Subject: UV lamp train for lining large sewers

We fit out vehicles for sewer renovation crews. Their resin-soaked glass liners are inflated in the pipe and then cured with ultraviolet light. For large pipes we have nothing of our own, so we need a lamp train that opens up inside the inflated liner and is towed through it. We expect to sell 20 a year.

It has to serve DN 1000 to DN 1600 and go in through a 600 mm manhole opening. Nothing let down the shaft may be longer than 1.5 m or heavier than 40 kg, and the whole train must stay under 80 kg. Whatever is joined down there must go together without tools.

The vehicle feeds twelve 1000 W lamps (ballasts with 300 V on open circuit) and 48 V DC. The 200 m tow cable is 20 mm thick, with 38 cores of 1.5 mm² and an aramid braid. A rope pulls the train in; the cable brings it back, lit, at 0.1 to 5 m/min. Allow for a 2 kN pull.

The lamps should run within 20 mm of the pipe's centre line, and no lamp may come closer than 150 mm to the liner. The liner reaches 120 °C at up to 0.5 bar, its inner film is easily damaged, wrinkles take up to 20 mm off the bore, and the pipe may kink by 10 degrees. Opening or folding should take under two minutes. If power fails, the train must still come out to the shaft and be folded there by hand.

The crew needs a colour picture, three liner temperatures, and the air's temperature and pressure.

This is a premium tool: reliability comes before price, but not at any price. We are a small machining and welding shop. Twenty a year won't pay for moulds or casting patterns, and two fitters do all the assembly.

**Design reasoning**

## What the shaft and the liner ask

The train must shrink below 600 mm and grow to 1600, a ratio of 2.7. Three load cases follow:

- **Folded on the floor:** the drive starts to lift a core with its legs almost flat.
- **Open in the pipe:** a wrinkle squeezes the feet.
- **Towing:** 2 kN runs through the whole train.

## One body or two

Twelve lamps in one ring are too crowded and too heavy. Folded, the outer lamps lie about 179 mm from the axis, which gives 1,124 mm round. Twelve 82 mm lamp frames and three pairs of legs, each 74 wide, need 1,206. A wider ring would make room, but six more lamps with their arms add about 7 kg, which takes a core of about 34 past the 40 allowed. Two rings on one body, each with its own legs, would be about 2.7 m long and weigh over 60 kg.

So I make two cores of six lamps and couple them in the shaft. They stand end for end, with their drives facing each other. The lamps sit 62 mm to one side of their arms, so the two rings are staggered by 20 to 29 degrees and partly fill each other's gaps.

## Getting from 560 to 1600

| Option | At the brief's limits | Verdict |
|---|---|---|
| Fixed legs for each bore | even the DN 1000 set can't pass a 600 opening | out |
| Umbrella legs with push links | six legs and six links; the lamps need guidance of their own | out |
| Crossed legs between two sliders | six legs, no links; feet at both ends move alike | chosen |

Each leg is 720 mm from root to axle and crosses its partner at 160. The roots sit at radius 70. When the sliders move from 157.5 to 67.5 mm off the middle, the legs rise from 10 to 65 degrees. Measured over the wheels' shoulders, the circle grows from 559 to 1600.

## The drive is sized by the folded core

Each slider needs 2.25 × weight / tan(slope). At 10 degrees and 295 N that is 3.7 kN. I take 4.1 kN, which covers 33 kg; my tally of 34 asks 4.2, and 2 % more torque.

A gas spring that strong would still press each foot with 2 × 4.1 kN × tan 65° / 27 = 650 N when open, and it couldn't fold the core. A motor and spindle can do both. One Tr20 × 4 spindle has right-hand and left-hand threads, so the two nut forces cancel inside it.

- **Torque:** the threads ask 2 × 4.1 kN × 9 mm × tan 10° = 13 N m. With guides and pins I estimate 22, or 38 for the first seconds if everything has run dry. The gearmotor gives 29 rated and 45 peak.
- **Holding:** the lead angle is 4 degrees, below the friction angle of about 6, so there is no brake.
- **Guides:** 4.1 kN at radius 70 tilts a slider with 287 N m. Bronze bushes 95 mm long take this on three hardened spine tubes.
- **Thread ends:** both ends of each nut are countersunk past the thread's root. Cut square, the threads would run out in thin slivers 2.25 mm high.

## Giving way to a wrinkle

A rigid spindle would force the feet into the film. Each slider therefore bears on its nut through three disc spring packs, with 1.2 kN at rest and 3 kN after 5 mm. From DN 1300 the drive stops 1 % under the bore. At DN 1600 the circle can then shrink by another 23 mm.

In smaller bores that isn't enough. A core of 34 kg that has rolled onto two leg planes in DN 1000 loads each slider with 2.25 × 334 N × 1.65 / tan 29° = 2.2 kN, where 1.65 stands for the slant of the two planes. Stopped 1 % under the bore, it would sink by over 40 mm. So the nuts run on after the wheels touch: by 3 mm in DN 1000, 2 in DN 1100 and 1 in DN 1200. In DN 1000 the springs then press with 1.2 + 3 × 0.36 = 2.3 kN and hold the core at the centre, but by only 2 % on a tallied mass, so the run-on must be set anew once a core is weighed. Their last 2 mm let the circle shrink by 33. A 20 mm wrinkle under one end's feet bends the legs with 119 N m at most in these bores, less than at DN 1600.

Fully squeezed, the springs put 2 × 3 kN × tan 61.5° / 27, about 410 N, on each of the six feet. At DN 1600 a 20 mm wrinkle under one end's feet presses the springs by less than 1 mm, but only three feet share the load: 1.5 kN × tan 63° / 6.75, about 440 N each. I take 470 to cover friction. On a 32 × 2 stainless leg this bends the crossing with 470 × cos 61.5° × 560 = 126 N m. Counting only the tube wall beside the cross holes (1,057 mm³), the nominal stress is 120 MPa, against a yield of about 160 at 120 °C. The notches at holes and welds still need a fatigue check.

Twin wheels, 150 across with 10 mm shoulders, spread the load on the film. At 5 m/min they turn at 11 rpm, so a plain bore will do. PTFE would creep under load in this heat; glass-filled nylon holds its shape.

## Lamps that stay parallel

Each lamp carrier turns on a stud of one arm and slides by a slot on a stud of the other, so it stays parallel to the pipe. On the leg planes the legs are these arms. Between them stand three lighter scissors.

The light arms cross at 158.2, not 160, and so fold down to 5 degrees. A folded core then lies on its wheels with the lamp between them 18 mm off the floor; the nearest corner of a leg's lamp frame clears it by 9. With 160 the lamp between them would reach 3 mm below the wheels.

The lamps' axes lie 52 mm outside the studs. At 62 the glass would keep only 149 mm from the liner at a wrinkle in a kinked DN 1000, with nothing left for pin play. The cradles' floors are 48 wide, so that they clear the open legs by 2.

## Power, signals and heat

The 38 cores divide into 24 for lamps, 6 for 48 V, 2 for the bus, 2 for video, 1 screen, 2 for a pilot loop and 1 earth. The pilot loop drops the power before the tow plug or the lamp jumper parts. The lamps have a starting electrode and strike from the ballast's 300 V, so no ignition pulse reaches the wiring. The motor's shunt of 10 milliohms gives only 48 mV at the limit of 4.8 A, so an amplifier on the board raises this fiftyfold to 2.4 V for the controller.

Trunks run through the hollow spine tubes. Lamp leads leave the nose in open loops and follow the arms. Motor and board sit in a sealed housing under a thin stainless heat shield. Because no outside air reaches it, the pressure sensor reads absolute.

## Coupling

A short bar has a fork at each end and a knuckle with crossed pins beyond it. Each joint swings 30 degrees. The bar's own two pins are ball-lock pins, and the jumper cables have hand-tightened plugs.

## Pieces at twenty trains a year

| Pieces | Material | Process | What it asks of the shape |
|---|---|---|---|
| Nose, sliders, motor bell, axle blocks | aluminium 6061 | milled | pockets open to one side |
| Drive housing, lids, camera case | aluminium 6061 | turned | round seats; cross holes in jigs |
| Spindle, spine tubes | stainless 420 | turned; tubes hardened and ground | thread reliefs |
| Legs | stainless 304 tube | bent, drilled | one bend radius |
| Lamp arms | stainless 304 tube | sawn, drilled | straight |
| Lamp rails, cradles, sensor tabs | stainless 304 sheet | laser cut, cradles bent | flat blanks, tabs for welding |
| Nuts, bushes, knuckles | phosphor bronze | turned or milled | plain bearing faces |
| Wheels | PA6-GF30 | turned, milled | web cut from both sides |

Gearmotor, bearings, springs, lamps, sensors, connectors, seals and ball-lock pins are bought. Cut edges that are drawn sharp are broken by 0.3 mm in the shop, or by 0.1 on the 0.5 mm sheet of heat shield and lamp clips, to spare leads and fingers.

## Assembly and service

The spine tubes go into the nose. Spindle, nuts and sliders slide on as one set, followed by the drive plate, bearings, motor and board. Housing, end cover and shield close the drive. Legs, arms and carriers then go on scissor by scissor, each with its lamp last. Camera and coupling follow.

The end cover's leads lie in a coil, so it comes out by 120 mm and is unplugged in the open. Feet plug in with one pin each. A lamp comes out once its two-screw clip is off.

## Check against the brief

| Target | Verdict |
|---|---|
| DN 1000 to 1600 | met: circle 559 to 1600 |
| 600 opening | met: 559 |
| 1.5 m per item | met: 1,281 with a knuckle left on |
| 40 kg an item, 80 kg in all | to be weighed: budget 30 and 63, tally about 34 and 70 |
| Twelve 1000 W lamps | twelve fitted, two cable cores each; 8.5 A loses about 46 V on the 200 m, so full power is to be tested on your ballasts |
| Within 20 mm of centre | missed in a 10 degree kink: a core straddling it runs up to 489 × tan 5° = 43 off; met in a straight pipe before pin play: centred up to DN 1200 at 34 kg, and from DN 1300 7 to 8 low with one leg plane down, or up to (6.5 + 2) × 1.7 = 14 when rolled onto two. To keep 20 in the kink, the feet would have to stand within 20 / tan 5° = 229 of the core's middle, which these legs can't do. Where a DN 1300 pipe bends downward, the 14 low adds to 406 × tan 5° = 36: may the lamps run 50 off there? |
| 150 mm from lamp to liner | met for the glass: in a kink at DN 1000 it keeps 500 − 278 − 43 = 179, or 159 at a wrinkle there. The lamp's frame, which gives no light, keeps 500 − 298 − 43 = 159 there, or 139 at a wrinkle: if your 150 holds for the frame too, it must move in by 11; in a straight pipe it keeps about 200, or 180 at a wrinkle |
| 20 mm wrinkles | met: DN 1600 gives way down to 1561, and DN 1000 down to 967 |
| 10 degree kink | met: at DN 1000 it takes 87 of the 292 mm between the cores' wheels |
| 2 kN pull | to be tested at the cable gland's clamp; the nose cover's three M5 screws see 47 MPa |
| 120 °C, 0.5 bar | to be tested for motor, sensors, board and camera |
| Two minutes | met: 90 mm at 2 mm/s is 45 s; 68 s at two thirds speed on a sagging supply |
| Power failure | wheels roll freely; folding by a 22 mm spanner on the spindle to be tested |
| Film unharmed | not shown: a foot presses with up to 470 N; to be tried on a liner, and if it marks, the wheels must be wider |
| Joining without tools | met: ball-lock pins, jumper plugs and ring nuts all go by hand |
| Picture and five readings | met: colour camera, three infrared heads, air probe, pressure sensor |
| Reliability | no proof yet: needs an endurance run in the heat |
| Price | not costed |

**Weak spots, still open:**

- Spindle and guides lie open and depend on grease; its kind and interval have to be settled for 120 °C.
- If a wrinkle deeper than 20 mm squeezes only one end's feet, full relief puts 3 kN × tan 61.5° / 6.75 = 820 N on each, and the tube wall at the crossing sees 207 MPa, past its hot yield: it must be thicker there.
- Open on a flat floor, a core tips at about 5 degrees. The coupling has no swivel, so it must bear the roll. For work outside a pipe the train needs a floor stand that keeps an open core from falling on a fitter; it has to be designed and tested, and adds to the price.
- The infrared leads bend to an estimated 4.4 diameters at each stroke: they need a longer loop, or a lead made for such flexing.
- The lamps contain mercury and need proper recycling.

The model that follows doesn't yet have the floor stand. The stand keeps your fitters from harm, so it must be done before release.

design.py (build123d, millimetres) builds the pieces and their assembly, and ends with product, the parts list, where each made piece names the folder of its shop programs. Its other words: bodies: what moves as one, the first standing still; joins: how the copies of a body hold; joints: a tree, each at 0 in the pose drawn; flexible: thin and springy; stops: copies that meet at the end of a range; loops: pins that close a linkage; couples: gears, screws, belts and cables; rolls: how it runs on the floor; springs: their two ends; cables: drawn only; order: each copy with the way it comes from, and how far; show: about six seconds of the product at work; along: threaded on before the wire is fixed; yearly: how many are made in a year; spec: the ratings, loads, sizes and flows of such a product; drives: what moves each axis; tools: tool points with their payload. Part 1 of 3:

FILE: design.py
"""UV light train for curing sewer liners: two expanding six-lamp cores, coupled back to back."""
import math
from collections import defaultdict

from build123d import *

# Scissors. Lengths run along an arm from its root; HALF is half the distance between the sliders.
ROOT_R, CROSS_AT, STUD_AT, AXLE_AT = 70, 160, 260, 720
ARM_CROSS = 158.2
HALF, HALF_SHUT, HALF_OPEN = 100, 157.5, 67.5  # wheel circles of 1420, 560 and 1600
LAMP_PLANES, LEG_PLANES = (0, 120, 240), (60, 180, 300)  # clockwise from the top, seen from the nose
CORE_PITCH = 1420

# Fits and threads
RUN, PIN_PLAY, PRESS, WELD_GAP, END_PLAY, EDGE = 0.05, 0.1, 0.04, 0.1, 0.2, 0.5
PITCH = {2.5: 0.45, 3: 0.5, 4: 0.7, 5: 0.8, 6: 1, 8: 1.25, 10: 1.5}
CLEAR = {2.5: 2.7, 3: 3.4, 4: 4.5, 5: 5.5, 6: 6.6, 10: 11}
CLIP = {6: (5, 11, 0.7), 8: (6, 12, 0.7), 10: (8, 16, 1), 14: (12, 23, 1.3)}  # DIN 6799 by pin: groove, outside, thickness
PIN_HEAD, PIN_TIP = 2.5, 3

# Legs and feet
LEG_D, LEG_SIDE, LEG_TAIL, LEG_END = 32, 21, 14, 530
LEG_WALL, FOOT_WALL = 2, 1.5
JOG_AT, JOG_ANGLE, JOG_R = 295, 8, 160
DRAIN_D, DRAINS = 7, (188, 205, 222, 239)
FOOT_CAP, ARM_CAP, CAP_SEAT, CAP_SKIRT, CAP_DOME, CAP_GRIP = 29.5, 17.2, 5.5, 5, 2, 0.06
LEG_SLOT, BOSS_LONG = 36, 35
ROOT_PIN, ROOT_BUSH, ROOT_BOSS = 10, 12, 16
PIVOT_PIN, PIVOT_BUSH, PIVOT_BOSS = 14, 16, 22
PLATE_THICK, PLATE_ENDS = 6, (32, 22)
LEG_SEAT, BLOCK_BORE, SPIGOT_PLAY, SPIGOT_BORE, SPIGOT_IN, SPIGOT_OUT, SPIGOT_COLLAR = 29, 31.5, 0.1, 25, 50, 15, 3
LOCK_PIN, LOCK_AT, SEAT_LONG = 6, 505, 55
BLOCK_DEEP, BLOCK_HIGH, BLOCK_CORNER = 40, 24, 4
WHEEL_D, WHEEL_WIDE, WHEEL_TRACK, WHEEL_SHOULDER, WHEEL_PLAY = 150, 40, 106, 10, 0.3
HUB_D, HUB_SUNK, RIM_BORE, WEB, WEB_FILLET, WEB_HOLE, WEB_CIRCLE = 24, 6, 128, 8, 3, 26, 76
AXLE_D, AXLE_RUN, AXLE_THREAD, CAP_D, CAP_THICK = 12, 0.2, 12, 24, 2.5

# Lamp arms, carriers and lamps. X is sideways from the arms' middle plane, Z outward from the rear stud.
ARM_D, ARM_WALL, ARM_SIDE, ARM_TAIL, ARM_END = 20, 1.5, 11, 11, 272
ARM_SLOT, ARM_PIN, ARM_BUSH = 22, 8, 10
STUD_D, LEG_STUD, ARM_STUD, STUD_SEAT, STUD_THREAD = 14, 10, 8, 2, 9
SLIDE_D, SLIDE_FLANGE, SLIDE_LIP, SLIDE_PLAY = 10, 18, 2, 0.3
RAIL_X, RAIL_THICK, RAIL_EDGE, RAIL_TABS, TAB_LONG = 43, 3, 13, (-25, -185), 20
LAMP_X, LAMP_Z, FRAME_HALF, FRAME_INNER, FRAME_OUTER, FRAME_RIM = 62, 52, 31, 48, 82, 6
CRADLE_REAR, CRADLE_FRONT, CRADLE_THICK = 4, -234, 1.5
GUARD_D, GUARD_SPAN, GUARD_UP, GUARD_R, GUARD_NOSE = 4, 66, 25, 10, 22
SOCKET_D, SOCKET_LONG, SOCKET_SCREWS, LEAD_HOLE, NIPPLE_LONG, CRADLE_EARTH = 46, 36, 32, 10, 6, (27, 12)
G22_PIN, G22_PITCH, G22_LONG = 6.35, 22.2, 24  # G22 lamp base
BASE_D, BASE_LONG, JACKET_D, JACKET_LONG, BURNER_D = 40, 26, 44, 186, 24
HOLDER_THICK, HOLDER_D, HOLDER_BORE, HOLDER_SCREW, HOLDER_EAR, CLINCH_D = 0.5, 58, 36, (29.5, 11), 10, 4.2  # lamp clip
FINGER_WIDE, FINGER_LONG, FINGER_TIP, FINGER_R, FINGER_FLARE, FINGER_GAP, FINGER_FREE = 7, 8, 3, 2, 25, 1, -3  # free, a finger leans 3 degrees into the jacket's room
LEAD_D, SIGNAL_D, TIE_WIDE, TIES, LEAD_ANGLES = 6, 3, 4.6, (115, 213.5), (-60, 90, 235)  # round a leg, round an arm, infrared lead
ROOT_TIE, ROOT_TIE_TURN = 70, -75  # a third tie keeps the leads beside a lamp arm, where the other arm's stud folds down onto it
CORE_D, TRUNK_D, CONTROL_D, JUMPER_D = 2.2, 9, 8, 13  # a lamp core, and the cables inside and between the cores
EYE_AT, EYE_DROP, TAB_WIDE, TAB_THICK = 206, 22, 18, 2  # infrared head
EYE_LOOP = (-1, 130, -13), (26, 150, -13)  # from the root of the head's arm: its lead has a slack loop of 120 under the crossing, to flex as the arms fold

# Spine, sliders and spindle
SPINE_R, SPINE_D, SPINE_BORE, SPINE_THREAD, SPINE_NOSE, SPINE_TAIL, SPINE_PLAY = 40, 20, 12, 16, 23, 34, 0.1
SPINE_PILOT, PILOT_PLAY, PILOT_NOSE, PILOT_TAIL, SPINE_FLATS, FLATS_LONG = 16.5, 0.02, 7, 18, 18, 10
SLIDER_THICK, SLIDER_HUB, SLIDER_FILLET, LUG_TIP = 28, 55, 5.5, 82
LEG_CHEEK, LEG_FLOOR, ARM_CHEEK, ARM_FLOOR = 6, 47, 5, 54
GUIDE_D, GUIDE_IN, GUIDE_OUT, GUIDE_COLLAR, GUIDE_GROOVE = 24, 62.5, 32.5, 27, 22.9  # the groove is for a circlip DIN 471 24
SCREW_D, SCREW_ROOT, LEAD, GROOVE_TIP, FLANK = 20, 15.5, 4, 1.4, 15  # Tr20 x 4, right and left hand
NUT_BORE, NUT_ROOT, NUT_D, NUT_BACK, NUT_LOBE, NUT_LIP, NUT_SCREW_R = 16, 20.5, 30, 5, 11, 6.5, 28
GIVE, PACK_D, PACK_BORE, PACK_POCKET = 5, 20, 8.2, 18.5  # how far a slider gives way on its three packs of disc springs
BOLT_D, BOLT_LONG, BOLT_THREAD, BOLT_THREAD_LONG, BOLT_HEAD = 8, 30, 6, 11, (13, 5.5)  # shoulder screws ISO 7379
HEXAGON, RELIEF_D, RELIEF_LONG, THREAD_END, THREAD_CHAMFER = 22, 15.2, 7, 184, 1.5  # a spanner on the hexagon folds a core that has no power
JOURNAL, BEARING_D, BEARING_WIDE, RING_SPLIT = 15, 32, 9, 20.4  # 6002 and 7002
LOCK_THREAD, LOCK_END, SHAFT_D, SHAFT_END = 14, 226, 12, 250
SHIM_D, SHIM_THICK = 20, 1.5  # a support washer DIN 988 keeps the lock nut's corners behind the circlip's lugs
KEY_WIDE, KEY_LONG, KEY_SUNK, KEY_AT, KEYWAY_TO = 4, 20, 2.5, 238, 7.8  # DIN 6885
TRIP_D, TRIP_R, TRIP_ANGLE, TRIP_LONG, TRIP_GUIDE, TRIP_BUSH, TRIP_BUSH_LONG, TRIP_SEAT = 6, 36, 300, 146, 20, 10, 10, 13.4
TRIP_NECK, NECK_PLAY, EAR_SLOT, EAR_SIDE, EAR_FILLET = 4, 0.7, 4.6, 5.5, 6.5  # the rear nut's slotted ear carries the trip rod, and the slider only guides it

# Nose, plug and camera. Z runs forward from each piece's rear face.
NOSE_R, NOSE_CORNER, NOSE_LONG, COVER_THICK, COVER_SCREW_R = 48, 20, 90, 10, 58
NOSE_FLOOR, ROOM_R, ROOM_CORNER, COVER_PILOT, BEARING_POCKET = 24, 22, 27, 3, 11
CORD_D, CORD_OUT, CORD_WIDE, CORD_DEEP = 2, 3, 2.8, 1.5
GLANDS = ((-13, 50), (13, 50), (0, 70))  # sideways on a flat, and forward
ROPE_ANGLE, ROPE_AT, ROPE_FACE, ROPE_THREAD, EYE_SHANK = 330, 36, 67, 12, 10
EYE_BASE, EYE_HIGH, EYE_BORE, EYE_WIRE = 25, 22, 25, 8
LINK_WIRE, LINKS = 6, ((19, 62), (22, 52))
TERMINAL_SIZE, TERMINAL_R, TERMINAL_PITCH = (42, 18, 14), 22, 10
STAR_THICK, STAR_LONG, STAR_BARREL = 1, 14, (5.6, 6)  # ring terminals DIN 46234 4-6, each on three earth cores
MOUNT_THREAD, MOUNT_BORE, NECK_D, NECK_LONG, COLLAR_D, COLLAR_LONG, PLUG_D, PLUG_LONG = 36, 29, 44, 20, 48, 4, 42, 12
INSERT_D, INSERT_LONG, PLUG_THREAD, PLUG_THREAD_LONG, RING_D, RING_LONG, RING_LIP = 34, 22, 50, 13, 62, 20, 4  # M50 x 1.5 plug
CAMERA_D, CAMERA_LONG, CONE_FROM, CONE_TO, BEZEL_AT, BEZEL_THREAD, BEZEL_BORE = 80, 105, 40, 60, 86, 76, 64
CASE_LONG, CASE_BORE, LED_AT, WELL_D, MODULE_AT, MODULE_THREAD, MODULE_D = 97, 66, 84, 50, 60, 30, 36
WINDOW_D, WINDOW_THICK, GASKET_THICK, GASKET_GAP = 72, 4, 1, 0.8
LED_BOARD, LED_SCREW_R, LED_PADS, BOARD_THICK = (65, 38), 28.5, (0, -22.5), 1.6
TOW_LONG, TOW_THREAD, TOW_CABLE = 110, 32, 20

# Drive housing
HOUSING_D, HOUSING_WALL, HOUSING_MOUTH, HOUSING_SEAT, HOUSING_LONG = 120, 3, 116.5, 114.5, 356  # the O-rings pass the screw holes untouched, in the wider mouth
LID_THICK, LID_FLANGE, LID_STEP, LID_RAMP, LID_SCREW_AT, LID_THREAD, LID_ANGLES = 24, 4, 14.5, 2.5, 10.5, 9, range(0, 360, 60)
PRY_WIDE, PRY_DEEP = 12, 2
GROOVE_D, GROOVE_AT, GROOVE_WIDE = 110.3, 18, 3.3  # squeezes an O-ring 110 x 2.5 by 16 %
SEAL_D, SEAL_WIDE, SEAL_AT, SEAL_LIP, SLEEVE_D = 28, 6, 2, 23, 20
BEARING_AT, BOSS_D, BOSS_END, CIRCLIP_D, CIRCLIP_WIDE, CIRCLIP_THICK = 9.5, 44, 31, 33.7, 1.3, 1.2
BELL_D, BELL_LONG, BELL_WALL, LOBE_WIDE, LOBE_TIP, LOBE_FILLET, BELL_SCREW_R, NUT_ROOM, HEAD_WAY = 56, 64, 5, 22, 41, 8.5, 32, 29, 9.5
GEAR_D, GEAR_LONG, MOTOR_D, MOTOR_LONG, ENCODER_LONG, GEAR_PILOT, GEAR_CIRCLE, GEAR_SHAFT = 52, 92, 40, 71, 19, 32, 40, 26
MUFF_D, MUFF_LONG, MUFF_SCREW_AT = 24, 48, 12
TRAY_WIDE, TRAY_FROM, TRAY_TO, TRAY_THICK, TRAY_SCREWS = 66, 6, 252, 3, ((-6, 18), (6, 54))
SWITCH_AT, SWITCH_SIZE, SWITCH_SCREWS, SWITCH_SET = (11, 98), (10, 27, 6), (13, 22), 3
BOARD_SIZE, BOARD_AT, BOARD_HOLES, STANDOFF = (62, 120), 190, (54, 112), 8
SOCKETS = {"supply": (24, -33), "onward": (24, 2), "motor": (24, 36), "open": (-26, -46), "shut": (-26, -34), "infrared": (-26, -21), "probe": (-26, -9), "encoder": (-26, 42)}
PORT_R, PROBE_ANGLE = 38, 0
PORTS = {"Lamp": (90, 30, 27, 34), "Control": (270, 25, 22, 27)}  # jumpers: angle, threads in the cover and of the plugs, and the plugs' diameter
PORT_HEX, PORT_NOSE, JUMPER_LONG, ELBOW_LONG, ELBOW_AT, ELBOW_OUT = 4, 12, 52, 30, 21, 26
EARTH_R, EARTH_THREAD, LUG_THICK, LUG_LONG, WASHER_THICK = 34, 8, 0.8, 16, 0.5
SHIELD_D, SHIELD_THICK, SHIELD_HOLE, SPACER_D, SPACER_LONG = 132, 0.5, 6, 10, 5.8

# Coupling
FORK_D, FORK_PILOT, FORK_PILOT_LONG, FORK_PIN_AT, FORK_LONG, FORK_FLOOR, FORK_THREAD = 36, 32, 6, 38, 52, 16, 18
DOWEL_D, DOWEL_LONG, DOWEL_SUNK, DOWEL_R, VENT_D = 6, 16, 9, 11, 4
TONGUE, TONGUE_TOP, KNUCKLE_WIDE, KNUCKLE_PINS, KNUCKLE_WAIST, SWING, LINK_PIN, BAR_D = 16, 13, 28, 50, 10, 30, 10, 36
HANDLE_D, HANDLE_LONG, BALL_OUT = 22, 30, 0.7  # ball-lock pin

# Worked out from the sizes above
SLOPE = math.degrees(math.acos(HALF / CROSS_AT))
AXIS_Z = ROOT_R + AXLE_AT * math.sin(math.radians(SLOPE)) + WHEEL_D / 2
END = HALF_SHUT + GUIDE_OUT  # from the middle of a core to its end plates
STOP = HALF_OPEN - NUT_BACK  # the spindle's shoulder
NUT_FACE = SLIDER_THICK / 2 + GIVE  # underside of a nut's flange
JOG_RUN = (LEG_SIDE - 2 * JOG_R * (1 - math.cos(math.radians(JOG_ANGLE)))) / math.sin(math.radians(JOG_ANGLE))
JOG_END = JOG_AT + 2 * JOG_R * math.sin(math.radians(JOG_ANGLE)) + JOG_RUN * math.cos(math.radians(JOG_ANGLE))
FOOT_AT = LEG_END + SPIGOT_COLLAR
FOOT_LONG = AXLE_AT + BLOCK_HIGH / 2 - FOOT_AT
BLOCK_WIDE = WHEEL_TRACK - WHEEL_WIDE - 2 * WHEEL_PLAY
AXLE_HALF = (WHEEL_TRACK + WHEEL_WIDE) / 2 - HUB_SUNK + WHEEL_PLAY
SLOT_NEAR, SLOT_FAR = (2 * (STUD_AT - cross) * half / cross for half, cross in ((HALF_OPEN - 1, CROSS_AT), (HALF_SHUT + 1, ARM_CROSS)))
TRAY_Z = LAMP_Z - FRAME_HALF
NOSE_FLAT = NOSE_R / 2 + NOSE_CORNER
LOCK_AT_Y = END + BEARING_AT + 2 * BEARING_WIDE
NOSE_JOURNAL = END + BEARING_POCKET - BEARING_WIDE - 1
GEAR_Y = END + LID_THICK + BELL_LONG
TAIL = END + 2 * LID_FLANGE + HOUSING_LONG
BAR_LONG = CORE_PITCH - 2 * (TAIL + 2 * FORK_PIN_AT + KNUCKLE_PINS)
TONGUE_TIP = (FORK_FLOOR - KNUCKLE_WIDE / 2 * math.sin(math.radians(SWING))) / math.cos(math.radians(SWING))
LIP_AT = CASE_LONG + WINDOW_THICK + 2 * GASKET_GAP
LOW, HIGH = (Align.CENTER, Align.CENTER, Align.MIN), (Align.CENTER, Align.CENTER, Align.MAX)


def polar(r, angle):
    return r * math.cos(math.radians(angle)), r * math.sin(math.radians(angle))


SPINE_ANGLES, FLAT_ANGLES = (90, 210, 330), (30, 150, 270)  # in the XY plane of a piece that lies across the core
SPINE_XY, TRIP_XY = [polar(SPINE_R, a) for a in SPINE_ANGLES], polar(TRIP_R, TRIP_ANGLE)
PACK_XY, DOWEL_XY = [polar(NUT_SCREW_R, a) for a in FLAT_ANGLES], [(-DOWEL_R, 0), (DOWEL_R, 0)]
TERMINALS = [Rot(0, 0, a - 90) * Pos(0, TERMINAL_R, NOSE_FLOOR) for a in FLAT_ANGLES]  # one behind each flat of the nose
TERMINAL_SCREWS = [block * Pos(x, 0) for block in TERMINALS for x in (-TERMINAL_PITCH, TERMINAL_PITCH)]
STAR_LUGS = [Rot(0, 0, a - 90) * Pos(0, 0, NOSE_FLOOR + k * STAR_THICK) for k, a in enumerate(SPINE_ANGLES)]  # stacked, each pointing between two blocks
HOLDER_SCREWS = [(way * HOLDER_SCREW[0], HOLDER_SCREW[1]) for way in (-1, 1)]


def facing(point, way):
    """A place at a point, with its Z axis pointing that way."""
    return Location(Plane(point, z_dir=way))


def radial(r, angle, z, side=0):
    """A place on the rim of a piece that lies across the core, with its Z axis pointing outward."""
    return Rot(0, 0, angle) * Pos(r, side, z) * Rot(0, 90, 0)


def half_section(*corners):
    """The half section of a round piece, from corners (diameter, z) or (diameter, z, chamfer)."""
    with BuildSketch(Plane.XZ) as section:
        Polygon(*[(corner[0] / 2, corner[1]) for corner in corners], align=None)
        for d, z, *edge in corners:
            if edge:
                chamfer(section.vertices().sort_by_distance((d / 2, z))[0], edge[0])
    return section.sketch


def ring_section(bore, d, z0, z1, edge=EDGE, inside=0.3):
    return half_section((bore, z0, inside), (d, z0, edge), (d, z1, edge), (bore, z1, inside))


def triangle(r, corner):
    """A triangle, point up, with round corners whose centres lie at radius r."""
    with BuildSketch() as outline:
        RegularPolygon(r, 3, rotation=90)
        offset(amount=corner)
    return outline.sketch


def drilled(m, depth):
    """How deep the core hole of a blind thread goes."""
    return depth + 2.5 * PITCH[m]


class TappedHole(BasePartObject):
    """A blind coarse thread with its core hole, going down from the place."""

    def __init__(self, m, depth):
        core = round(m - PITCH[m], 1)
        tool = Solid.make_cylinder(m / 2, depth + 1, Plane.XY.offset(-depth)) + Solid.make_cylinder(core / 2, drilled(m, depth), Plane.XY.offset(-drilled(m, depth)))
        super().__init__(tool, mode=Mode.SUBTRACT)


def ring(bore, d, long, z=0):
    """A plain ring that stands on z."""
    with BuildPart() as part:
        with BuildSketch(Plane.XY.offset(z)):
            Circle(d / 2)
            Circle(bore / 2, mode=Mode.SUBTRACT)
        extrude(amount=long)
    return part.part


# ---------------------------------------------------------------- Spine and nose

def spine_blank():
    far, relief, pilot = 2 * END, SPINE_THREAD - 1.4, SPINE_PILOT - PILOT_PLAY
    with BuildPart() as part:
        revolve(half_section(
            (SPINE_BORE, -SPINE_NOSE, 0.3), (SPINE_THREAD, -SPINE_NOSE, 0.7), (SPINE_THREAD, -PILOT_NOSE - 2), (relief, -PILOT_NOSE - 2), (relief, -PILOT_NOSE), (pilot, -PILOT_NOSE, 0.3),
            (pilot, 0), (SPINE_D - SPINE_PLAY, 0, 0.2), (SPINE_D - SPINE_PLAY, far, 0.2), (pilot, far), (pilot, far + PILOT_TAIL, 0.3), (relief, far + PILOT_TAIL),
            (relief, far + PILOT_TAIL + 2), (SPINE_THREAD, far + PILOT_TAIL + 2), (SPINE_THREAD, far + SPINE_TAIL, 0.7), (SPINE_BORE, far + SPINE_TAIL, 0.3)), Axis.Z)
    return part.part


def make_spine_tube():
    with BuildPart() as part:
        add(spine_blank())
        with Locations(*[radial(SPINE_FLATS / 2, a, END) for a in (0, 180)]):  # spanner flats, between the bushes' tracks
            Box(FLATS_LONG, SPINE_D, 2, align=LOW, mode=Mode.SUBTRACT)
    return part.part


def make_nose():
    with BuildPart() as part:
        extrude(triangle(NOSE_R, NOSE_CORNER), NOSE_LONG)
        extrude(Pos(0, 0, NOSE_FLOOR) * triangle(ROOM_R, ROOM_CORNER), NOSE_LONG, mode=Mode.SUBTRACT)
        groove = triangle(ROOM_R, ROOM_CORNER + CORD_OUT + CORD_WIDE / 2) - triangle(ROOM_R, ROOM_CORNER + CORD_OUT - CORD_WIDE / 2)
        extrude(Pos(0, 0, NOSE_LONG - CORD_DEEP) * groove, CORD_DEEP, mode=Mode.SUBTRACT)
        revolve(half_section((0, 0), (BEARING_D + 2 * EDGE, 0), (BEARING_D, EDGE), (BEARING_D, BEARING_POCKET), (0, BEARING_POCKET)), Axis.Z, mode=Mode.SUBTRACT)
        with Locations(*SPINE_XY):
            Hole(SPINE_THREAD / 2, NOSE_FLOOR)
            Hole(SPINE_PILOT / 2, PILOT_NOSE + 1)
        with Locations(*[(*polar(COVER_SCREW_R, a), NOSE_LONG) for a in SPINE_ANGLES]):
            TappedHole(5, 12)
        with Locations(*TERMINAL_SCREWS):
            TappedHole(3, 7)
        with Locations((0, 0, NOSE_FLOOR)):
            TappedHole(4, EARTH_THREAD)
        with Locations(*[radial(NOSE_FLAT, a, z, side) for a in FLAT_ANGLES for side, z in GLANDS]):
            Hole(6, 8)
        with Locations(radial(ROPE_FACE, ROPE_ANGLE, ROPE_AT)):
            Cylinder((EYE_BASE + 1) / 2, 3, align=LOW, mode=Mode.SUBTRACT)
            TappedHole(8, ROPE_THREAD)
    return part.part


def make_nose_cover():
    with BuildPart() as part:
        extrude(triangle(NOSE_R, NOSE_CORNER), COVER_THICK)
        chamfer(part.faces().sort_by(Axis.Z)[-1].edges(), 1)
        extrude(triangle(ROOM_R, ROOM_CORNER - 0.1), -COVER_PILOT)
        chamfer(part.faces().sort_by(Axis.Z)[0].edges(), EDGE)
        Hole(MOUNT_THREAD / 2)
        with Locations(*[polar(COVER_SCREW_R, a) for a in SPINE_ANGLES]):
            Hole(CLEAR[5] / 2)
    return part.part


def make_plug_socket():
    collar, back = NECK_LONG + COLLAR_LONG, -COVER_THICK - COVER_PILOT
    tip, plug = collar + PLUG_LONG, PLUG_D - 2 * RUN
    with BuildPart() as part:
        revolve(half_section(
            (MOUNT_BORE, back, EDGE), (MOUNT_THREAD, back, 1), (MOUNT_THREAD, -3), (MOUNT_THREAD - 2.2, -3), (MOUNT_THREAD - 2.2, 0), (NECK_D, 0, EDGE),
            (NECK_D, NECK_LONG), (COLLAR_D, NECK_LONG, 0.3), (COLLAR_D, collar, 0.3), (plug, collar), (plug, collar + 5), (PLUG_D - 3.2, collar + 5),
            (PLUG_D - 3.2, collar + 7.7), (plug, collar + 7.7), (plug, tip, 0.8), (INSERT_D, tip, EDGE), (INSERT_D, tip - INSERT_LONG), (MOUNT_BORE, tip - INSERT_LONG)), Axis.Z)
    return part.part


def make_ring_nut():
    with BuildPart() as part:  # knurled
        revolve(half_section(
            (NECK_D + 0.5, 0, 0.3), (RING_D, 0, 1), (RING_D, RING_LONG, 1), (PLUG_THREAD, RING_LONG), (PLUG_THREAD, RING_LIP + 4),
            (PLUG_THREAD + 0.6, RING_LIP + 4), (PLUG_THREAD + 0.6, RING_LIP), (NECK_D + 0.5, RING_LIP)), Axis.Z)
    return part.part


def plug_end():
    """Corners of the M50 x 1.5 plug that camera and tow plug share, from the insert's shoulder round to the outside."""
    return [(MODULE_THREAD - 2, PLUG_LONG + INSERT_LONG), (INSERT_D, PLUG_LONG + INSERT_LONG), (INSERT_D, PLUG_LONG + 1), (PLUG_D, PLUG_LONG + 1), (PLUG_D, 0, 0.8),
            (PLUG_THREAD, 0, 1), (PLUG_THREAD, PLUG_THREAD_LONG), (PLUG_THREAD - 2.2, PLUG_THREAD_LONG), (PLUG_THREAD - 2.2, PLUG_THREAD_LONG + 3), (PLUG_THREAD, PLUG_THREAD_LONG + 3)]


def make_camera_case():
    with BuildPart() as part:
        revolve(half_section(
            *plug_end(), (PLUG_THREAD, CONE_FROM), (CAMERA_D, CONE_TO), (CAMERA_D, BEZEL_AT), (BEZEL_THREAD - 1.6, BEZEL_AT), (BEZEL_THREAD - 1.6, BEZEL_AT + 2),
            (BEZEL_THREAD, BEZEL_AT + 2), (BEZEL_THREAD, CASE_LONG, 0.8), (CASE_BORE, CASE_LONG, 0.3), (CASE_BORE, LED_AT), (WELL_D, LED_AT), (WELL_D, MODULE_AT),
            (MODULE_THREAD, MODULE_AT), (MODULE_THREAD, MODULE_AT - 12), (MODULE_THREAD + 0.6, MODULE_AT - 12), (MODULE_THREAD + 0.6, MODULE_AT - 15), (MODULE_THREAD - 2, MODULE_AT - 15)), Axis.Z)
        with Locations(*[(*polar(LED_SCREW_R, a), LED_AT) for a in SPINE_ANGLES]):
            TappedHole(2.5, 6)
    return part.part


def make_camera_bezel():
    with BuildPart() as part:
        revolve(half_section(
            (BEZEL_THREAD, BEZEL_AT), (CAMERA_D, BEZEL_AT, 0.3), (CAMERA_D, CAMERA_LONG, 1), (BEZEL_BORE, CAMERA_LONG, 1), (BEZEL_BORE, LIP_AT), (WINDOW_D + 2, LIP_AT),
            (WINDOW_D + 2, CASE_LONG + 3), (BEZEL_THREAD + 0.4, CASE_LONG + 3), (BEZEL_THREAD + 0.4, CASE_LONG), (BEZEL_THREAD, CASE_LONG)), Axis.Z)
    return part.part


def make_led_board():
    with BuildPart() as part:
        with BuildSketch():
            Circle(LED_BOARD[0] / 2)
            Circle(LED_BOARD[1] / 2, mode=Mode.SUBTRACT)
            with Locations(*[polar(LED_SCREW_R, a) for a in SPINE_ANGLES]):
                Circle(CLEAR[2.5] / 2, mode=Mode.SUBTRACT)
        extrude(amount=BOARD_THICK)
    return part.part


def make_tow_plug():
    with BuildPart() as part:
        revolve(half_section(
            *plug_end(), (PLUG_THREAD, TOW_LONG, 3), (TOW_THREAD, TOW_LONG), (TOW_THREAD, TOW_LONG - 16), (TOW_THREAD + 0.6, TOW_LONG - 16),
            (TOW_THREAD + 0.6, TOW_LONG - 20), (MODULE_THREAD - 2, TOW_LONG - 20)), Axis.Z)
    return part.part


# ---------------------------------------------------------------- Spindle and sliders

def thread_groove(root, crest, z, turns, left):
    """Turns of a trapezoidal groove from the diameter root out through crest; its middle passes +X at z."""
    over = crest + math.copysign(0.6, crest - root)
    mouth = GROOVE_TIP + abs(over - root) * math.tan(math.radians(FLANK))
    section = half_section((root, -GROOVE_TIP / 2), (over, -mouth / 2), (over, mouth / 2), (root, GROOVE_TIP / 2))
    one = Solid.sweep(section.face(), Helix(LEAD, LEAD, (root + crest) / 4, lefthand=left), is_frenet=True)
    return [Pos(0, 0, z + k * LEAD) * one for k in turns]


def spindle_blank():
    seat, corners = JOURNAL + 0.01, HEXAGON / math.cos(math.radians(30))
    with BuildPart() as part:
        revolve(half_section(
            (0, -NOSE_JOURNAL - BEARING_WIDE), (seat, -NOSE_JOURNAL - BEARING_WIDE, EDGE), (seat, -NOSE_JOURNAL), (SCREW_D, -NOSE_JOURNAL, THREAD_CHAMFER), (SCREW_D, -STOP - RELIEF_LONG),
            (RELIEF_D, -STOP - RELIEF_LONG), (RELIEF_D, -STOP), (corners, -STOP), (corners, STOP), (RELIEF_D, STOP), (RELIEF_D, STOP + RELIEF_LONG),
            (SCREW_D, STOP + RELIEF_LONG), (SCREW_D, THREAD_END, THREAD_CHAMFER), (seat, THREAD_END), (seat, LOCK_AT_Y - 1), (LOCK_THREAD - 1.4, LOCK_AT_Y - 1), (LOCK_THREAD - 1.4, LOCK_AT_Y + 1),
            (LOCK_THREAD, LOCK_AT_Y + 1), (LOCK_THREAD, LOCK_END, 0.6), (SHAFT_D - 0.02, LOCK_END), (SHAFT_D - 0.02, SHAFT_END, EDGE), (0, SHAFT_END)), Axis.Z)
    return part.part


def make_spindle():
    first = int(STOP + RELIEF_LONG) // LEAD
    with BuildPart() as part:
        add(spindle_blank())
        with BuildSketch():
            Circle(HEXAGON)
            RegularPolygon(HEXAGON / 2, 6, major_radius=False, mode=Mode.SUBTRACT)
        extrude(amount=STOP, both=True, mode=Mode.SUBTRACT)
        add(thread_groove(SCREW_ROOT, SCREW_D, 0, range(first - 1, THREAD_END // LEAD + 1), False), mode=Mode.SUBTRACT)
        add(thread_groove(SCREW_ROOT, SCREW_D, 0, range(-int(NOSE_JOURNAL) // LEAD - 1, 1 - first), True), mode=Mode.SUBTRACT)
        with BuildSketch(Plane.YZ.offset(SHAFT_D / 2 - KEY_SUNK)):
            with Locations((0, KEY_AT)):
                SlotOverall(KEY_LONG, KEY_WIDE, rotation=90)
        extrude(amount=KEY_WIDE, mode=Mode.SUBTRACT)
    return part.part


def flange_outline(ear):
    """A nut's flange; with an ear, one lobe runs on past the trip rod."""
    reach, along = NUT_SCREW_R + NUT_LOBE, Rot(0, 0, TRIP_ANGLE)
    with BuildSketch() as outline:
        add(triangle(NUT_SCREW_R, NUT_LOBE), rotation=180)
        if ear:
            root, tip = ((along * Pos(r, EAR_SIDE)).position for r in (0, 2 * reach))
            with BuildSketch():
                Circle(reach)
                Polygon((0, 0), polar(2 * reach, FLAT_ANGLES[2]), (tip.X, tip.Y), (root.X, root.Y), align=None, mode=Mode.INTERSECT)
            fillet(outline.vertices().sort_by_distance(tip)[0], 1.5)
            fillet(outline.vertices().sort_by_distance((along * Pos(NUT_SCREW_R, EAR_SIDE)).position)[0], EAR_FILLET)
    return outline.sketch


def ear_slot():
    """The slot in the ear, open to the rim, in which the trip rod's neck floats."""
    with BuildSketch() as slot:
        with Locations(Rot(0, 0, TRIP_ANGLE) * Pos(TRIP_R + TRIP_D, 0)):
            SlotCenterToCenter(2 * TRIP_D, EAR_SLOT)
    return slot.sketch


def nut_blank():
    flange, top = 2 * (NUT_SCREW_R + NUT_LOBE) + 1, NUT_FACE + NUT_LIP
    sink = (NUT_ROOT - NUT_BORE) / 2 + 0.25  # past the thread's root, so that no slivers stand at its ends
    with BuildPart() as part:
        revolve(half_section((NUT_BORE, -NUT_BACK, sink), (NUT_D - 2 * RUN, -NUT_BACK, EDGE), (NUT_D - 2 * RUN, NUT_FACE), (flange, NUT_FACE), (flange, top), (NUT_BORE, top, sink)), Axis.Z)
    return part.part


def spindle_nut(left):
    with BuildPart() as part:
        add(nut_blank())
        extrude(flange_outline(not left), 2 * NUT_FACE, both=True, mode=Mode.INTERSECT)
        if not left:
            extrude(ear_slot(), 2 * NUT_FACE, mode=Mode.SUBTRACT)
        with Locations(*PACK_XY):
            Hole((BOLT_D + 0.2) / 2)
        add(thread_groove(NUT_ROOT, NUT_BORE, 0 if left else LEAD / 2, range(-3, 8), left), mode=Mode.SUBTRACT)
    return part.part


def make_right_nut():
    return spindle_nut(False)


def make_left_nut():
    return spindle_nut(True)


# For legs and lamp arms: planes, middle of the slot, its width, cheek, floor and pin
CLEVISES = ((LEG_PLANES, LEG_SIDE, LEG_SLOT, LEG_CHEEK, LEG_FLOOR, ROOT_PIN), (LAMP_PLANES, ARM_SIDE, ARM_SLOT, ARM_CHEEK, ARM_FLOOR, ARM_PIN))


def slider_outline():
    with BuildSketch() as outline:
        Circle(SLIDER_HUB)
        for planes, side, slot, cheek, floor, _ in CLEVISES:
            with Locations(*[Rot(0, 0, -a) * Pos(side, LUG_TIP / 2) for a in planes]):
                Rectangle(slot + 2 * cheek, LUG_TIP)
        corners = outline.vertices()
        fillet([v for v in corners if Vector(v).length < LUG_TIP - 1 and len([e for e in outline.edges() if v in e.vertices() and e.geom_type == GeomType.CIRCLE]) < 2], SLIDER_FILLET)
        for planes, side, slot, cheek, floor, _ in CLEVISES:
            with Locations(*[Rot(0, 0, -a) * Pos(side, floor + LUG_TIP / 2) for a in planes]):
                RectangleRounded(slot, LUG_TIP, SLIDER_FILLET, mode=Mode.SUBTRACT)
        fillet([v for v in outline.vertices() if Vector(v).length > LUG_TIP - 0.01], 1.5)
    return outline.sketch


def make_slider():
    top = SLIDER_THICK / 2
    with BuildPart() as part:
        extrude(slider_outline(), top, both=True)
        Hole(NUT_D / 2)
        with Locations(*SPINE_XY):
            Hole(GUIDE_D / 2)
        with Locations(TRIP_XY):
            Hole(TRIP_D / 2)
        chamfer([e for e in part.faces().sort_by(Axis.Z)[-1].edges() if e.is_closed], EDGE)
        with Locations(*[(x, y, top) for x, y in PACK_XY]):
            CounterBoreHole(BOLT_THREAD / 2, (PACK_D + 1) / 2, PACK_POCKET)
        for planes, side, slot, cheek, _, pin in CLEVISES:
            with Locations(*[Rot(0, 0, -a) * Pos(side, ROOT_R) * Rot(0, 90, 0) for a in planes]):
                Hole(pin / 2, slot / 2 + cheek)
    return part.part


def bush(bore, seat, long):
    """A bronze bush that is pressed into a reamed seat."""
    with BuildPart() as part:
        revolve(ring_section(bore, seat + PRESS, -long / 2, long / 2, 0.3, 0.3), Axis.Z)
    return part.part


def make_guide_bush():
    face, seat, tail = SLIDER_THICK / 2, GUIDE_D + PRESS, GUIDE_D - 0.2
    with BuildPart() as part:
        revolve(half_section(
            (SPINE_D, -GUIDE_IN, 0.3), (tail, -GUIDE_IN, EDGE), (tail, -face - CIRCLIP_WIDE), (GUIDE_GROOVE, -face - CIRCLIP_WIDE), (GUIDE_GROOVE, -face), (tail, -face),
            (seat, 1 - face), (seat, face), (GUIDE_COLLAR, face), (GUIDE_COLLAR, GUIDE_OUT, EDGE), (SPINE_D, GUIDE_OUT, 0.3)), Axis.Z)
    return part.part


def make_trip_bush():
    return bush(TRIP_D, TRIP_BUSH, TRIP_BUSH_LONG)


def make_trip_rod():
    rod, near, far = TRIP_D - PIN_PLAY, GIVE - NECK_PLAY, GIVE + NUT_LIP
    with BuildPart() as part:
        revolve(half_section((0, -TRIP_GUIDE), (rod, -TRIP_GUIDE, EDGE), (rod, near), (TRIP_NECK, near), (TRIP_NECK, far), (rod, far), (rod, TRIP_LONG, 0.8), (0, TRIP_LONG)), Axis.Z)
    return part.part


# ---------------------------------------------------------------- Drive housing

def lid_rim():
    """Corners of the flange, stepped spigot and O-ring groove that both ends of the housing have."""
    mouth, seat = HOUSING_MOUTH - 2 * RUN, HOUSING_SEAT - 2 * RUN
    return [(HOUSING_D, 0, 1), (HOUSING_D, LID_FLANGE), (mouth, LID_FLANGE), (mouth, LID_STEP, 0.3), (seat, LID_STEP), (seat, GROOVE_AT), (GROOVE_D, GROOVE_AT),
            (GROOVE_D, GROOVE_AT + GROOVE_WIDE), (seat, GROOVE_AT + GROOVE_WIDE), (seat, LID_THICK, 0.8)]


def make_drive_plate():
    clip = BEARING_AT + 2 * BEARING_WIDE
    with BuildPart() as part:
        revolve(half_section(
            *lid_rim(), (BOSS_D - RUN, LID_THICK), (BOSS_D - RUN, BOSS_END, EDGE), (BEARING_D, BOSS_END, EDGE), (BEARING_D, clip + CIRCLIP_WIDE), (CIRCLIP_D, clip + CIRCLIP_WIDE),
            (CIRCLIP_D, clip), (BEARING_D, clip), (BEARING_D, BEARING_AT), (SEAL_D, BEARING_AT, EDGE), (SEAL_D, SEAL_AT), (SEAL_LIP, SEAL_AT), (SEAL_LIP, 0)), Axis.Z)
        with Locations(*SPINE_XY):
            Hole(SPINE_PILOT / 2)
        with Locations((*TRIP_XY, LID_THICK)):
            CounterBoreHole(CLEAR[6] / 2, TRIP_BUSH / 2, TRIP_SEAT)
        with Locations(*[(*polar(BELL_SCREW_R, a), LID_THICK) for a in FLAT_ANGLES]):
            TappedHole(5, 12)
        with Locations(*[radial(HOUSING_MOUTH / 2, a, LID_SCREW_AT) for a in LID_ANGLES]):
            TappedHole(5, LID_THREAD)
    return part.part


def make_seal_sleeve():
    with BuildPart() as part:
        revolve(ring_section(JOURNAL + 0.05, SLEEVE_D, 0, END + BEARING_AT - THREAD_END), Axis.Z)
    return part.part


def make_muff():
    with BuildPart() as part:
        revolve(ring_section(SHAFT_D, MUFF_D, 0, MUFF_LONG), Axis.Z)
        Box(KEYWAY_TO, KEY_WIDE, MUFF_LONG, align=(Align.MIN, Align.CENTER, Align.MIN), mode=Mode.SUBTRACT)
        with Locations(radial(MUFF_D / 2, 90, MUFF_SCREW_AT)):
            Hole(2, MUFF_D / 2)
    return part.part


def bell_outline():
    with BuildSketch() as outline:
        Circle(BELL_D / 2)
        with PolarLocations(LOBE_TIP / 2, 3, FLAT_ANGLES[0]):
            Rectangle(LOBE_TIP, LOBE_WIDE)
        fillet([v for v in outline.vertices() if Vector(v).length < BELL_D / 2 + 0.01 and abs(v.Y) > 0.01], LOBE_FILLET)
        fillet([v for v in outline.vertices() if Vector(v).length > LOBE_TIP], 1.5)
        with Locations(*SPINE_XY):
            Circle(NUT_ROOM / 2, mode=Mode.SUBTRACT)
    return outline.sketch


def make_motor_bell():
    with BuildPart() as part:
        extrude(bell_outline(), BELL_LONG)
        revolve(half_section((0, 0), (BOSS_D + 2 * EDGE, 0), (BOSS_D, EDGE), (BOSS_D, BELL_LONG - BELL_WALL), (GEAR_PILOT, BELL_LONG - BELL_WALL),
                             (GEAR_PILOT, BELL_LONG - EDGE), (GEAR_PILOT + 2 * EDGE, BELL_LONG), (0, BELL_LONG)), Axis.Z, mode=Mode.SUBTRACT)
        with PolarLocations(GEAR_CIRCLE / 2, 4, 45):
            Hole(HEAD_WAY / 2, BELL_LONG - BELL_WALL)
            Hole(CLEAR[5] / 2)
        with PolarLocations(BELL_SCREW_R, 3, FLAT_ANGLES[0]):
            Hole(CLEAR[5] / 2)
        with Locations(*[radial(LOBE_TIP, 270, z, -x) for x, z in TRAY_SCREWS]):
            TappedHole(4, 7)
    return part.part


def tray_holes():
    """Holes of the tray: (x, y, diameter)."""
    return ([(x, y, CLEAR[4]) for x, y in TRAY_SCREWS]
            + [(x * BOARD_HOLES[0] / 2, BOARD_AT + y * BOARD_HOLES[1] / 2, 4.2) for x in (-1, 1) for y in (-1, 1)])


def make_board_tray():
    with BuildPart() as part:
        with BuildSketch():
            with Locations((0, (TRAY_FROM + TRAY_TO) / 2)):
                RectangleRounded(TRAY_WIDE, TRAY_TO - TRAY_FROM, 4)
            for x, y, d in tray_holes():
                with Locations((x, y)):
                    Circle(d / 2, mode=Mode.SUBTRACT)
            with Locations(*[(-TRIP_XY[0], y + sum(SWITCH_SCREWS) / 2) for y in SWITCH_AT]):
                SlotCenterToCenter(SWITCH_SCREWS[1] - SWITCH_SCREWS[0] + 2 * SWITCH_SET, CLEAR[3], rotation=90, mode=Mode.SUBTRACT)
        extrude(amount=-TRAY_THICK)
    return part.part


def make_interface_board():
    with BuildPart() as part:
        with BuildSketch():
            RectangleRounded(*BOARD_SIZE, 2)
            with GridLocations(*BOARD_HOLES, 2, 2):
                Circle(1.6, mode=Mode.SUBTRACT)
        extrude(amount=BOARD_THICK)
    return part.part


HOUSING_SCREWS = (LID_SCREW_AT - LID_FLANGE, HOUSING_LONG - LID_SCREW_AT + LID_FLANGE)


def make_drive_housing():
    step = LID_STEP - LID_FLANGE
    end = [(HOUSING_D - 2 * HOUSING_WALL, LID_THICK), (HOUSING_SEAT, LID_THICK - 2), (HOUSING_SEAT, step + LID_RAMP), (HOUSING_MOUTH, step), (HOUSING_MOUTH, 0, EDGE), (HOUSING_D, 0)]
    with BuildPart() as part:
        revolve(half_section(*end, *[(d, HOUSING_LONG - z, *edge) for d, z, *edge in end[::-1]]), Axis.Z)
        with Locations(*[radial(HOUSING_D / 2, a, z) for a in LID_ANGLES for z in HOUSING_SCREWS]):
            Hole(CLEAR[5] / 2, 5)
        with Locations(*[radial(HOUSING_D / 2, a, z) for a in (90, 270) for z in (0, HOUSING_LONG)]):  # notches to pry the lids out
            Box(2 * PRY_DEEP, PRY_WIDE, 10, mode=Mode.SUBTRACT)
    return part.part


def make_end_cover():
    seat = FORK_PILOT_LONG + EDGE
    with BuildPart() as part:
        revolve(half_section(*lid_rim(), (CLEAR[10], LID_THICK), (CLEAR[10], seat), (FORK_PILOT, seat), (FORK_PILOT, 0, EDGE)), Axis.Z)
        for angle, m, _, _ in PORTS.values():
            with Locations(polar(PORT_R, angle)):
                Hole(m / 2)
        with Locations(polar(PORT_R, PROBE_ANGLE)):
            Hole(6)
        with Locations(*[(x, y, seat) for x, y in DOWEL_XY]):
            Hole(DOWEL_D / 2, DOWEL_SUNK - EDGE)
        with Locations((-EARTH_R, 0, LID_THICK)):
            TappedHole(4, EARTH_THREAD)
        with Locations(*[radial(HOUSING_MOUTH / 2, a, LID_SCREW_AT) for a in LID_ANGLES]):
            TappedHole(5, LID_THREAD)
    return part.part


def make_heat_shield():
    with BuildPart() as part:
        add(ring(SHIELD_D, SHIELD_D + 2 * SHIELD_THICK, HOUSING_LONG + 2 * LID_FLANGE, -LID_FLANGE))
        with Locations(*[radial(SHIELD_D / 2, a, z) for a in LID_ANGLES for z in HOUSING_SCREWS]):
            Hole(SHIELD_HOLE / 2, 2)
    return part.part


def make_shield_spacer():
    with BuildPart() as part:
        revolve(ring_section(CLEAR[5], SPACER_D, 0, SPACER_LONG, 0.3, 0.3), Axis.Z)
    return part.part


# ---------------------------------------------------------------- Legs, feet and wheels

def make_leg():
    with BuildPart() as part:
        with BuildLine() as path:
            root = Line((0, -LEG_TAIL), (0, JOG_AT))
            inward = JernArc(root @ 1, root % 1, JOG_R, JOG_ANGLE)
            run = Line(inward @ 1, inward @ 1 + (inward % 1) * JOG_RUN)
            back = JernArc(run @ 1, run % 1, JOG_R, -JOG_ANGLE)
            Line(back @ 1, (-LEG_SIDE, LEG_END))
        with BuildSketch(Plane.XZ.offset(LEG_TAIL)):
            Circle(LEG_D / 2)
            Circle(LEG_D / 2 - LEG_WALL, mode=Mode.SUBTRACT)
        sweep(path=path.wire())
        for at, d in ((0, ROOT_BOSS), (CROSS_AT, PIVOT_BOSS), (STUD_AT, LEG_STUD)):
            with Locations(Pos(0, at) * Rot(0, 90, 0)):
                Hole(d / 2, LEG_D)
        with Locations(*[(0, at, LEG_D / 2) for at in DRAINS]):
            Hole(DRAIN_D / 2, LEG_D / 2)
        with Locations((-LEG_SIDE, LOCK_AT)):
            Hole((LOCK_PIN + 0.1) / 2, LEG_D)
        with Locations(facing((-LEG_SIDE, LEG_END, 0), (0, 1, 0))):
            Hole(LEG_SEAT / 2, SEAT_LONG)
    return part.part


def boss(bore, hole):
    with BuildPart() as part:
        revolve(ring_section(bore, hole - WELD_GAP, -BOSS_LONG / 2, BOSS_LONG / 2, 0.3, 0.3), Axis.Z)
    return part.part


def make_root_boss():
    return boss(ROOT_BUSH, ROOT_BOSS)


def make_pivot_boss():
    return boss(PIVOT_BUSH, PIVOT_BOSS)


def make_root_bush():
    return bush(ROOT_PIN, ROOT_BUSH, LEG_SLOT - END_PLAY)


def make_pivot_bush():
    return bush(PIVOT_PIN, PIVOT_BUSH, LEG_SLOT - END_PLAY)


def make_arm_bush():
    return bush(ARM_PIN, ARM_BUSH, ARM_SLOT - END_PLAY)


# Headed pins: diameter, and length from the head to the clip
PINS = {"Leg root pin": (ROOT_PIN, LEG_SLOT + 2 * LEG_CHEEK), "Leg pivot pin": (PIVOT_PIN, 2 * LEG_SIDE + LEG_SLOT), "Arm root pin": (ARM_PIN, ARM_SLOT + 2 * ARM_CHEEK),
        "Arm pivot pin": (ARM_PIN, 2 * ARM_SIDE + ARM_SLOT), "Foot pin": (LOCK_PIN, LEG_D), "Coupling pin": (LINK_PIN, FORK_D)}


def headed_pin(d, grip):
    groove, _, clip = CLIP[d]
    shank, near = d - PIN_PLAY, -grip - END_PLAY
    far = near - clip - 0.05
    with BuildPart() as part:
        revolve(half_section((0, far - PIN_TIP), (shank, far - PIN_TIP, 0.8), (shank, far), (groove, far), (groove, near), (shank, near), (shank, 0),
                             (d + 4, 0), (d + 4, PIN_HEAD, EDGE), (0, PIN_HEAD)), Axis.Z)
    return part.part


def make_leg_root_pin():
    return headed_pin(*PINS["Leg root pin"])


def make_leg_pivot_pin():
    return headed_pin(*PINS["Leg pivot pin"])


def make_arm_root_pin():
    return headed_pin(*PINS["Arm root pin"])


def make_arm_pivot_pin():
    return headed_pin(*PINS["Arm pivot pin"])


def make_foot_pin():
    return headed_pin(*PINS["Foot pin"])


def make_coupling_pin():
    return headed_pin(*PINS["Coupling pin"])


def plate_outline():
    with BuildSketch() as outline:
        Circle(PLATE_ENDS[0] / 2)
        with Locations((0, STUD_AT - CROSS_AT)):
            Circle(PLATE_ENDS[1] / 2)
        lean = math.degrees(math.asin((PLATE_ENDS[0] - PLATE_ENDS[1]) / 2 / (STUD_AT - CROSS_AT)))
        (x0, y0), (x1, y1) = polar(PLATE_ENDS[0] / 2, lean), polar(PLATE_ENDS[1] / 2, lean)
        Polygon((-x0, y0), (x0, y0), (x1, y1 + STUD_AT - CROSS_AT), (-x1, y1 + STUD_AT - CROSS_AT), align=None)
    return outline.sketch


def make_pivot_plate():
    with BuildPart() as part:
        extrude(plate_outline(), PLATE_THICK / 2, both=True)
        Hole(PIVOT_PIN / 2 + 0.1)
        with Locations((0, STUD_AT - CROSS_AT)):
            Hole(LEG_STUD / 2 + 0.1)
    return part.part


def make_foot_tube():
    bore, seat, block = LEG_D - 2 * FOOT_WALL, BLOCK_BORE - SPIGOT_PLAY, FOOT_LONG - BLOCK_HIGH - END_PLAY
    with BuildPart() as part:
        revolve(half_section((FOOT_CAP, 0), (LEG_D, 0), (LEG_D, block), (seat, block), (seat, FOOT_LONG), (FOOT_CAP, FOOT_LONG), (FOOT_CAP, FOOT_LONG - CAP_SEAT),
                             (bore, FOOT_LONG - CAP_SEAT), (bore, SPIGOT_OUT + 1), (FOOT_CAP, SPIGOT_OUT + 1)), Axis.Z)
        with Locations(Pos(0, 0, AXLE_AT - FOOT_AT) * Rot(0, 90, 0)):
            Hole((AXLE_D + 0.1) / 2)
    return part.part

def make_foot_spigot():
    leg, foot = LEG_SEAT - SPIGOT_PLAY, FOOT_CAP - SPIGOT_PLAY
    with BuildPart() as part:
        revolve(half_section((SPIGOT_BORE, -SPIGOT_IN), (leg, -SPIGOT_IN, 1), (leg, 0), (LEG_D, 0), (LEG_D, SPIGOT_COLLAR), (foot, SPIGOT_COLLAR),
                             (foot, SPIGOT_COLLAR + SPIGOT_OUT, EDGE), (SPIGOT_BORE, SPIGOT_COLLAR + SPIGOT_OUT)), Axis.Z)
        with Locations(Pos(0, 0, LOCK_AT - LEG_END) * Rot(90, 0, 0)):
            Hole((LOCK_PIN + 0.1) / 2)
    return part.part


def make_axle_block():
    with BuildPart() as part:
        with BuildSketch():
            RectangleRounded(BLOCK_WIDE, BLOCK_DEEP, BLOCK_CORNER)
            Circle(BLOCK_BORE / 2, mode=Mode.SUBTRACT)
        extrude(amount=BLOCK_HIGH / 2, both=True)
        chamfer(part.edges().group_by(Axis.Z)[0] + part.edges().group_by(Axis.Z)[-1], EDGE)
        with Locations(Rot(0, 90, 0)):
            Hole(AXLE_D / 2)
    return part.part


def make_axle():
    seat, journal, half = AXLE_D + PRESS, AXLE_D - AXLE_RUN, BLOCK_WIDE / 2
    with BuildPart() as part:
        revolve(half_section((0, -AXLE_HALF), (journal, -AXLE_HALF, EDGE), (journal, -half), (seat, 1 - half), (seat, half - 1), (journal, half), (journal, AXLE_HALF, EDGE), (0, AXLE_HALF)), Axis.Z)
        with Locations(facing((0, 0, AXLE_HALF), (0, 0, 1)), facing((0, 0, -AXLE_HALF), (0, 0, -1))):
            TappedHole(6, AXLE_THREAD)
    return part.part


def make_axle_cap():
    with BuildPart() as part:
        revolve(half_section((CLEAR[6], 0), (CAP_D, 0, 0.3), (CAP_D, CAP_THICK, 1), (CLEAR[6], CAP_THICK)), Axis.Z)
    return part.part


def wheel_blank():
    half = WHEEL_WIDE / 2
    with BuildPart() as part:
        Cylinder(WHEEL_D / 2, 2 * half)
        fillet(part.edges().filter_by(GeomType.CIRCLE), WHEEL_SHOULDER)
        Hole(AXLE_D / 2)
    return part.part


def make_wheel():
    half = WHEEL_WIDE / 2
    with BuildPart() as part:
        add(wheel_blank())
        with BuildSketch(Plane.XZ):
            with Locations(*[((HUB_D + RIM_BORE) / 4, way * (WEB / 2 + half)) for way in (-1, 1)]):
                RectangleRounded((RIM_BORE - HUB_D) / 2, 2 * half, WEB_FILLET)
        revolve(axis=Axis.Z, mode=Mode.SUBTRACT)
        with Locations((0, 0, half)):
            Hole(HUB_D, HUB_SUNK)
        with PolarLocations(WEB_CIRCLE / 2, 6):
            Hole(WEB_HOLE / 2)
    return part.part


# ---------------------------------------------------------------- Lamp arms and carriers

def make_lamp_arm():
    with BuildPart() as part:
        with BuildSketch(Plane.XZ.offset(ARM_TAIL)):
            Circle(ARM_D / 2)
            Circle(ARM_D / 2 - ARM_WALL, mode=Mode.SUBTRACT)
        extrude(amount=-ARM_TAIL - ARM_END)
        with Locations(facing((0, ARM_END, 0), (0, 1, 0))):
            Hole(ARM_CAP / 2, CAP_SEAT)
        for at, d in ((0, ARM_BUSH), (ARM_CROSS, ARM_BUSH), (STUD_AT, ARM_STUD)):
            with Locations(Pos(0, at) * Rot(0, 90, 0)):
                Hole(d / 2, ARM_D)
    return part.part


# Studs: the hole in the tube, and the X at which the post meets the tube and at which the shank ends
STUDS = {"Short leg stud": (LEG_STUD, LEG_SIDE + LEG_D / 2, EDGE - PLATE_THICK / 2), "Long leg stud": (LEG_STUD, LEG_D / 2 - LEG_SIDE, -LEG_SIDE - LEG_D / 2 - 1),
         "Short arm stud": (ARM_STUD, ARM_SIDE + ARM_D / 2, 0), "Long arm stud": (ARM_STUD, ARM_D / 2 - ARM_SIDE, -ARM_SIDE - ARM_D / 2 - 1)}


def stud(hole, shoulder, tip):
    face = RAIL_X - END_PLAY
    with BuildPart() as part:
        revolve(half_section((0, tip), (hole - WELD_GAP, tip, EDGE), (hole - WELD_GAP, shoulder), (STUD_D, shoulder), (STUD_D, face, 0.3),
                             (SLIDE_D, face), (SLIDE_D, face - STUD_SEAT), (0, face - STUD_SEAT)), Axis.Z)
        with Locations((0, 0, face - STUD_SEAT)):
            TappedHole(5, STUD_THREAD)
    return part.part


def make_short_leg_stud():
    return stud(*STUDS["Short leg stud"])


def make_long_leg_stud():
    return stud(*STUDS["Long leg stud"])


def make_short_arm_stud():
    return stud(*STUDS["Short arm stud"])


def make_long_arm_stud():
    return stud(*STUDS["Long arm stud"])


def make_slide_cap():
    shank = RAIL_THICK + 2 * END_PLAY + STUD_SEAT
    with BuildPart() as part:
        revolve(half_section((CLEAR[5], -shank), (SLIDE_D - RUN, -shank, EDGE), (SLIDE_D - RUN, 0), (SLIDE_FLANGE, 0), (SLIDE_FLANGE, SLIDE_LIP, EDGE), (CLEAR[5], SLIDE_LIP)), Axis.Z)
    return part.part


def rail_outline():
    top, front = TRAY_Z - CRADLE_THICK, -SLOT_FAR - RAIL_EDGE
    with BuildSketch() as outline:
        Polygon((front, -RAIL_EDGE), (RAIL_EDGE, -RAIL_EDGE), (RAIL_EDGE, RAIL_EDGE), (0, top), (front, top), align=None)
        fillet(outline.vertices().group_by(Axis.Y)[0], 10)
        with Locations(*[(x, top) for x in RAIL_TABS]):
            Rectangle(TAB_LONG, 2 * CRADLE_THICK)
        Circle((SLIDE_D + SLIDE_PLAY) / 2, mode=Mode.SUBTRACT)
        with Locations((-(SLOT_NEAR + SLOT_FAR) / 2, 0)):
            SlotCenterToCenter(SLOT_FAR - SLOT_NEAR, SLIDE_D + SLIDE_PLAY, mode=Mode.SUBTRACT)
        with Locations((-SLOT_NEAR / 2, 4)):
            RectangleRounded(52, 20, 8, mode=Mode.SUBTRACT)
    return outline.sketch


def make_lamp_rail():
    with BuildPart() as part:
        extrude(rail_outline(), RAIL_THICK)
    return part.part


def frame_outline(front):
    """An end frame of the cradle, about the lamp's axis, from where its bend ends."""
    foot = CRADLE_THICK - FRAME_HALF
    with BuildSketch() as outline:
        Polygon((-FRAME_INNER / 2, foot), (FRAME_INNER / 2, foot), (FRAME_INNER / 2, foot + 5), (FRAME_OUTER / 2, FRAME_HALF), (-FRAME_OUTER / 2, FRAME_HALF), (-FRAME_INNER / 2, foot + 5), align=None)
        fillet(outline.vertices().group_by(Axis.Y)[-1], 3)
        with GridLocations(GUARD_SPAN, 0, 2, 1):
            with Locations((0, GUARD_UP)):
                Circle(GUARD_D / 2 + 0.15, mode=Mode.SUBTRACT)
        if front:
            with BuildSketch(mode=Mode.SUBTRACT) as window:
                low, high, half = FRAME_INNER / 2 - FRAME_RIM + 1, FRAME_OUTER / 2 - FRAME_RIM - 1, FRAME_HALF - FRAME_RIM
                Polygon((-low, -half), (low, -half), (high, half), (-high, half), align=None)
                fillet(window.vertices(), 13)
            with Locations(*HOLDER_SCREWS):
                Circle(HOLDER_EAR / 2)
                Circle(CLINCH_D / 2, mode=Mode.SUBTRACT)
        else:
            Circle(LEAD_HOLE / 2, mode=Mode.SUBTRACT)
            with Locations((-SOCKET_SCREWS / 2, 0), (SOCKET_SCREWS / 2, 0), CRADLE_EARTH):
                Circle(CLEAR[4] / 2, mode=Mode.SUBTRACT)
    return outline.sketch
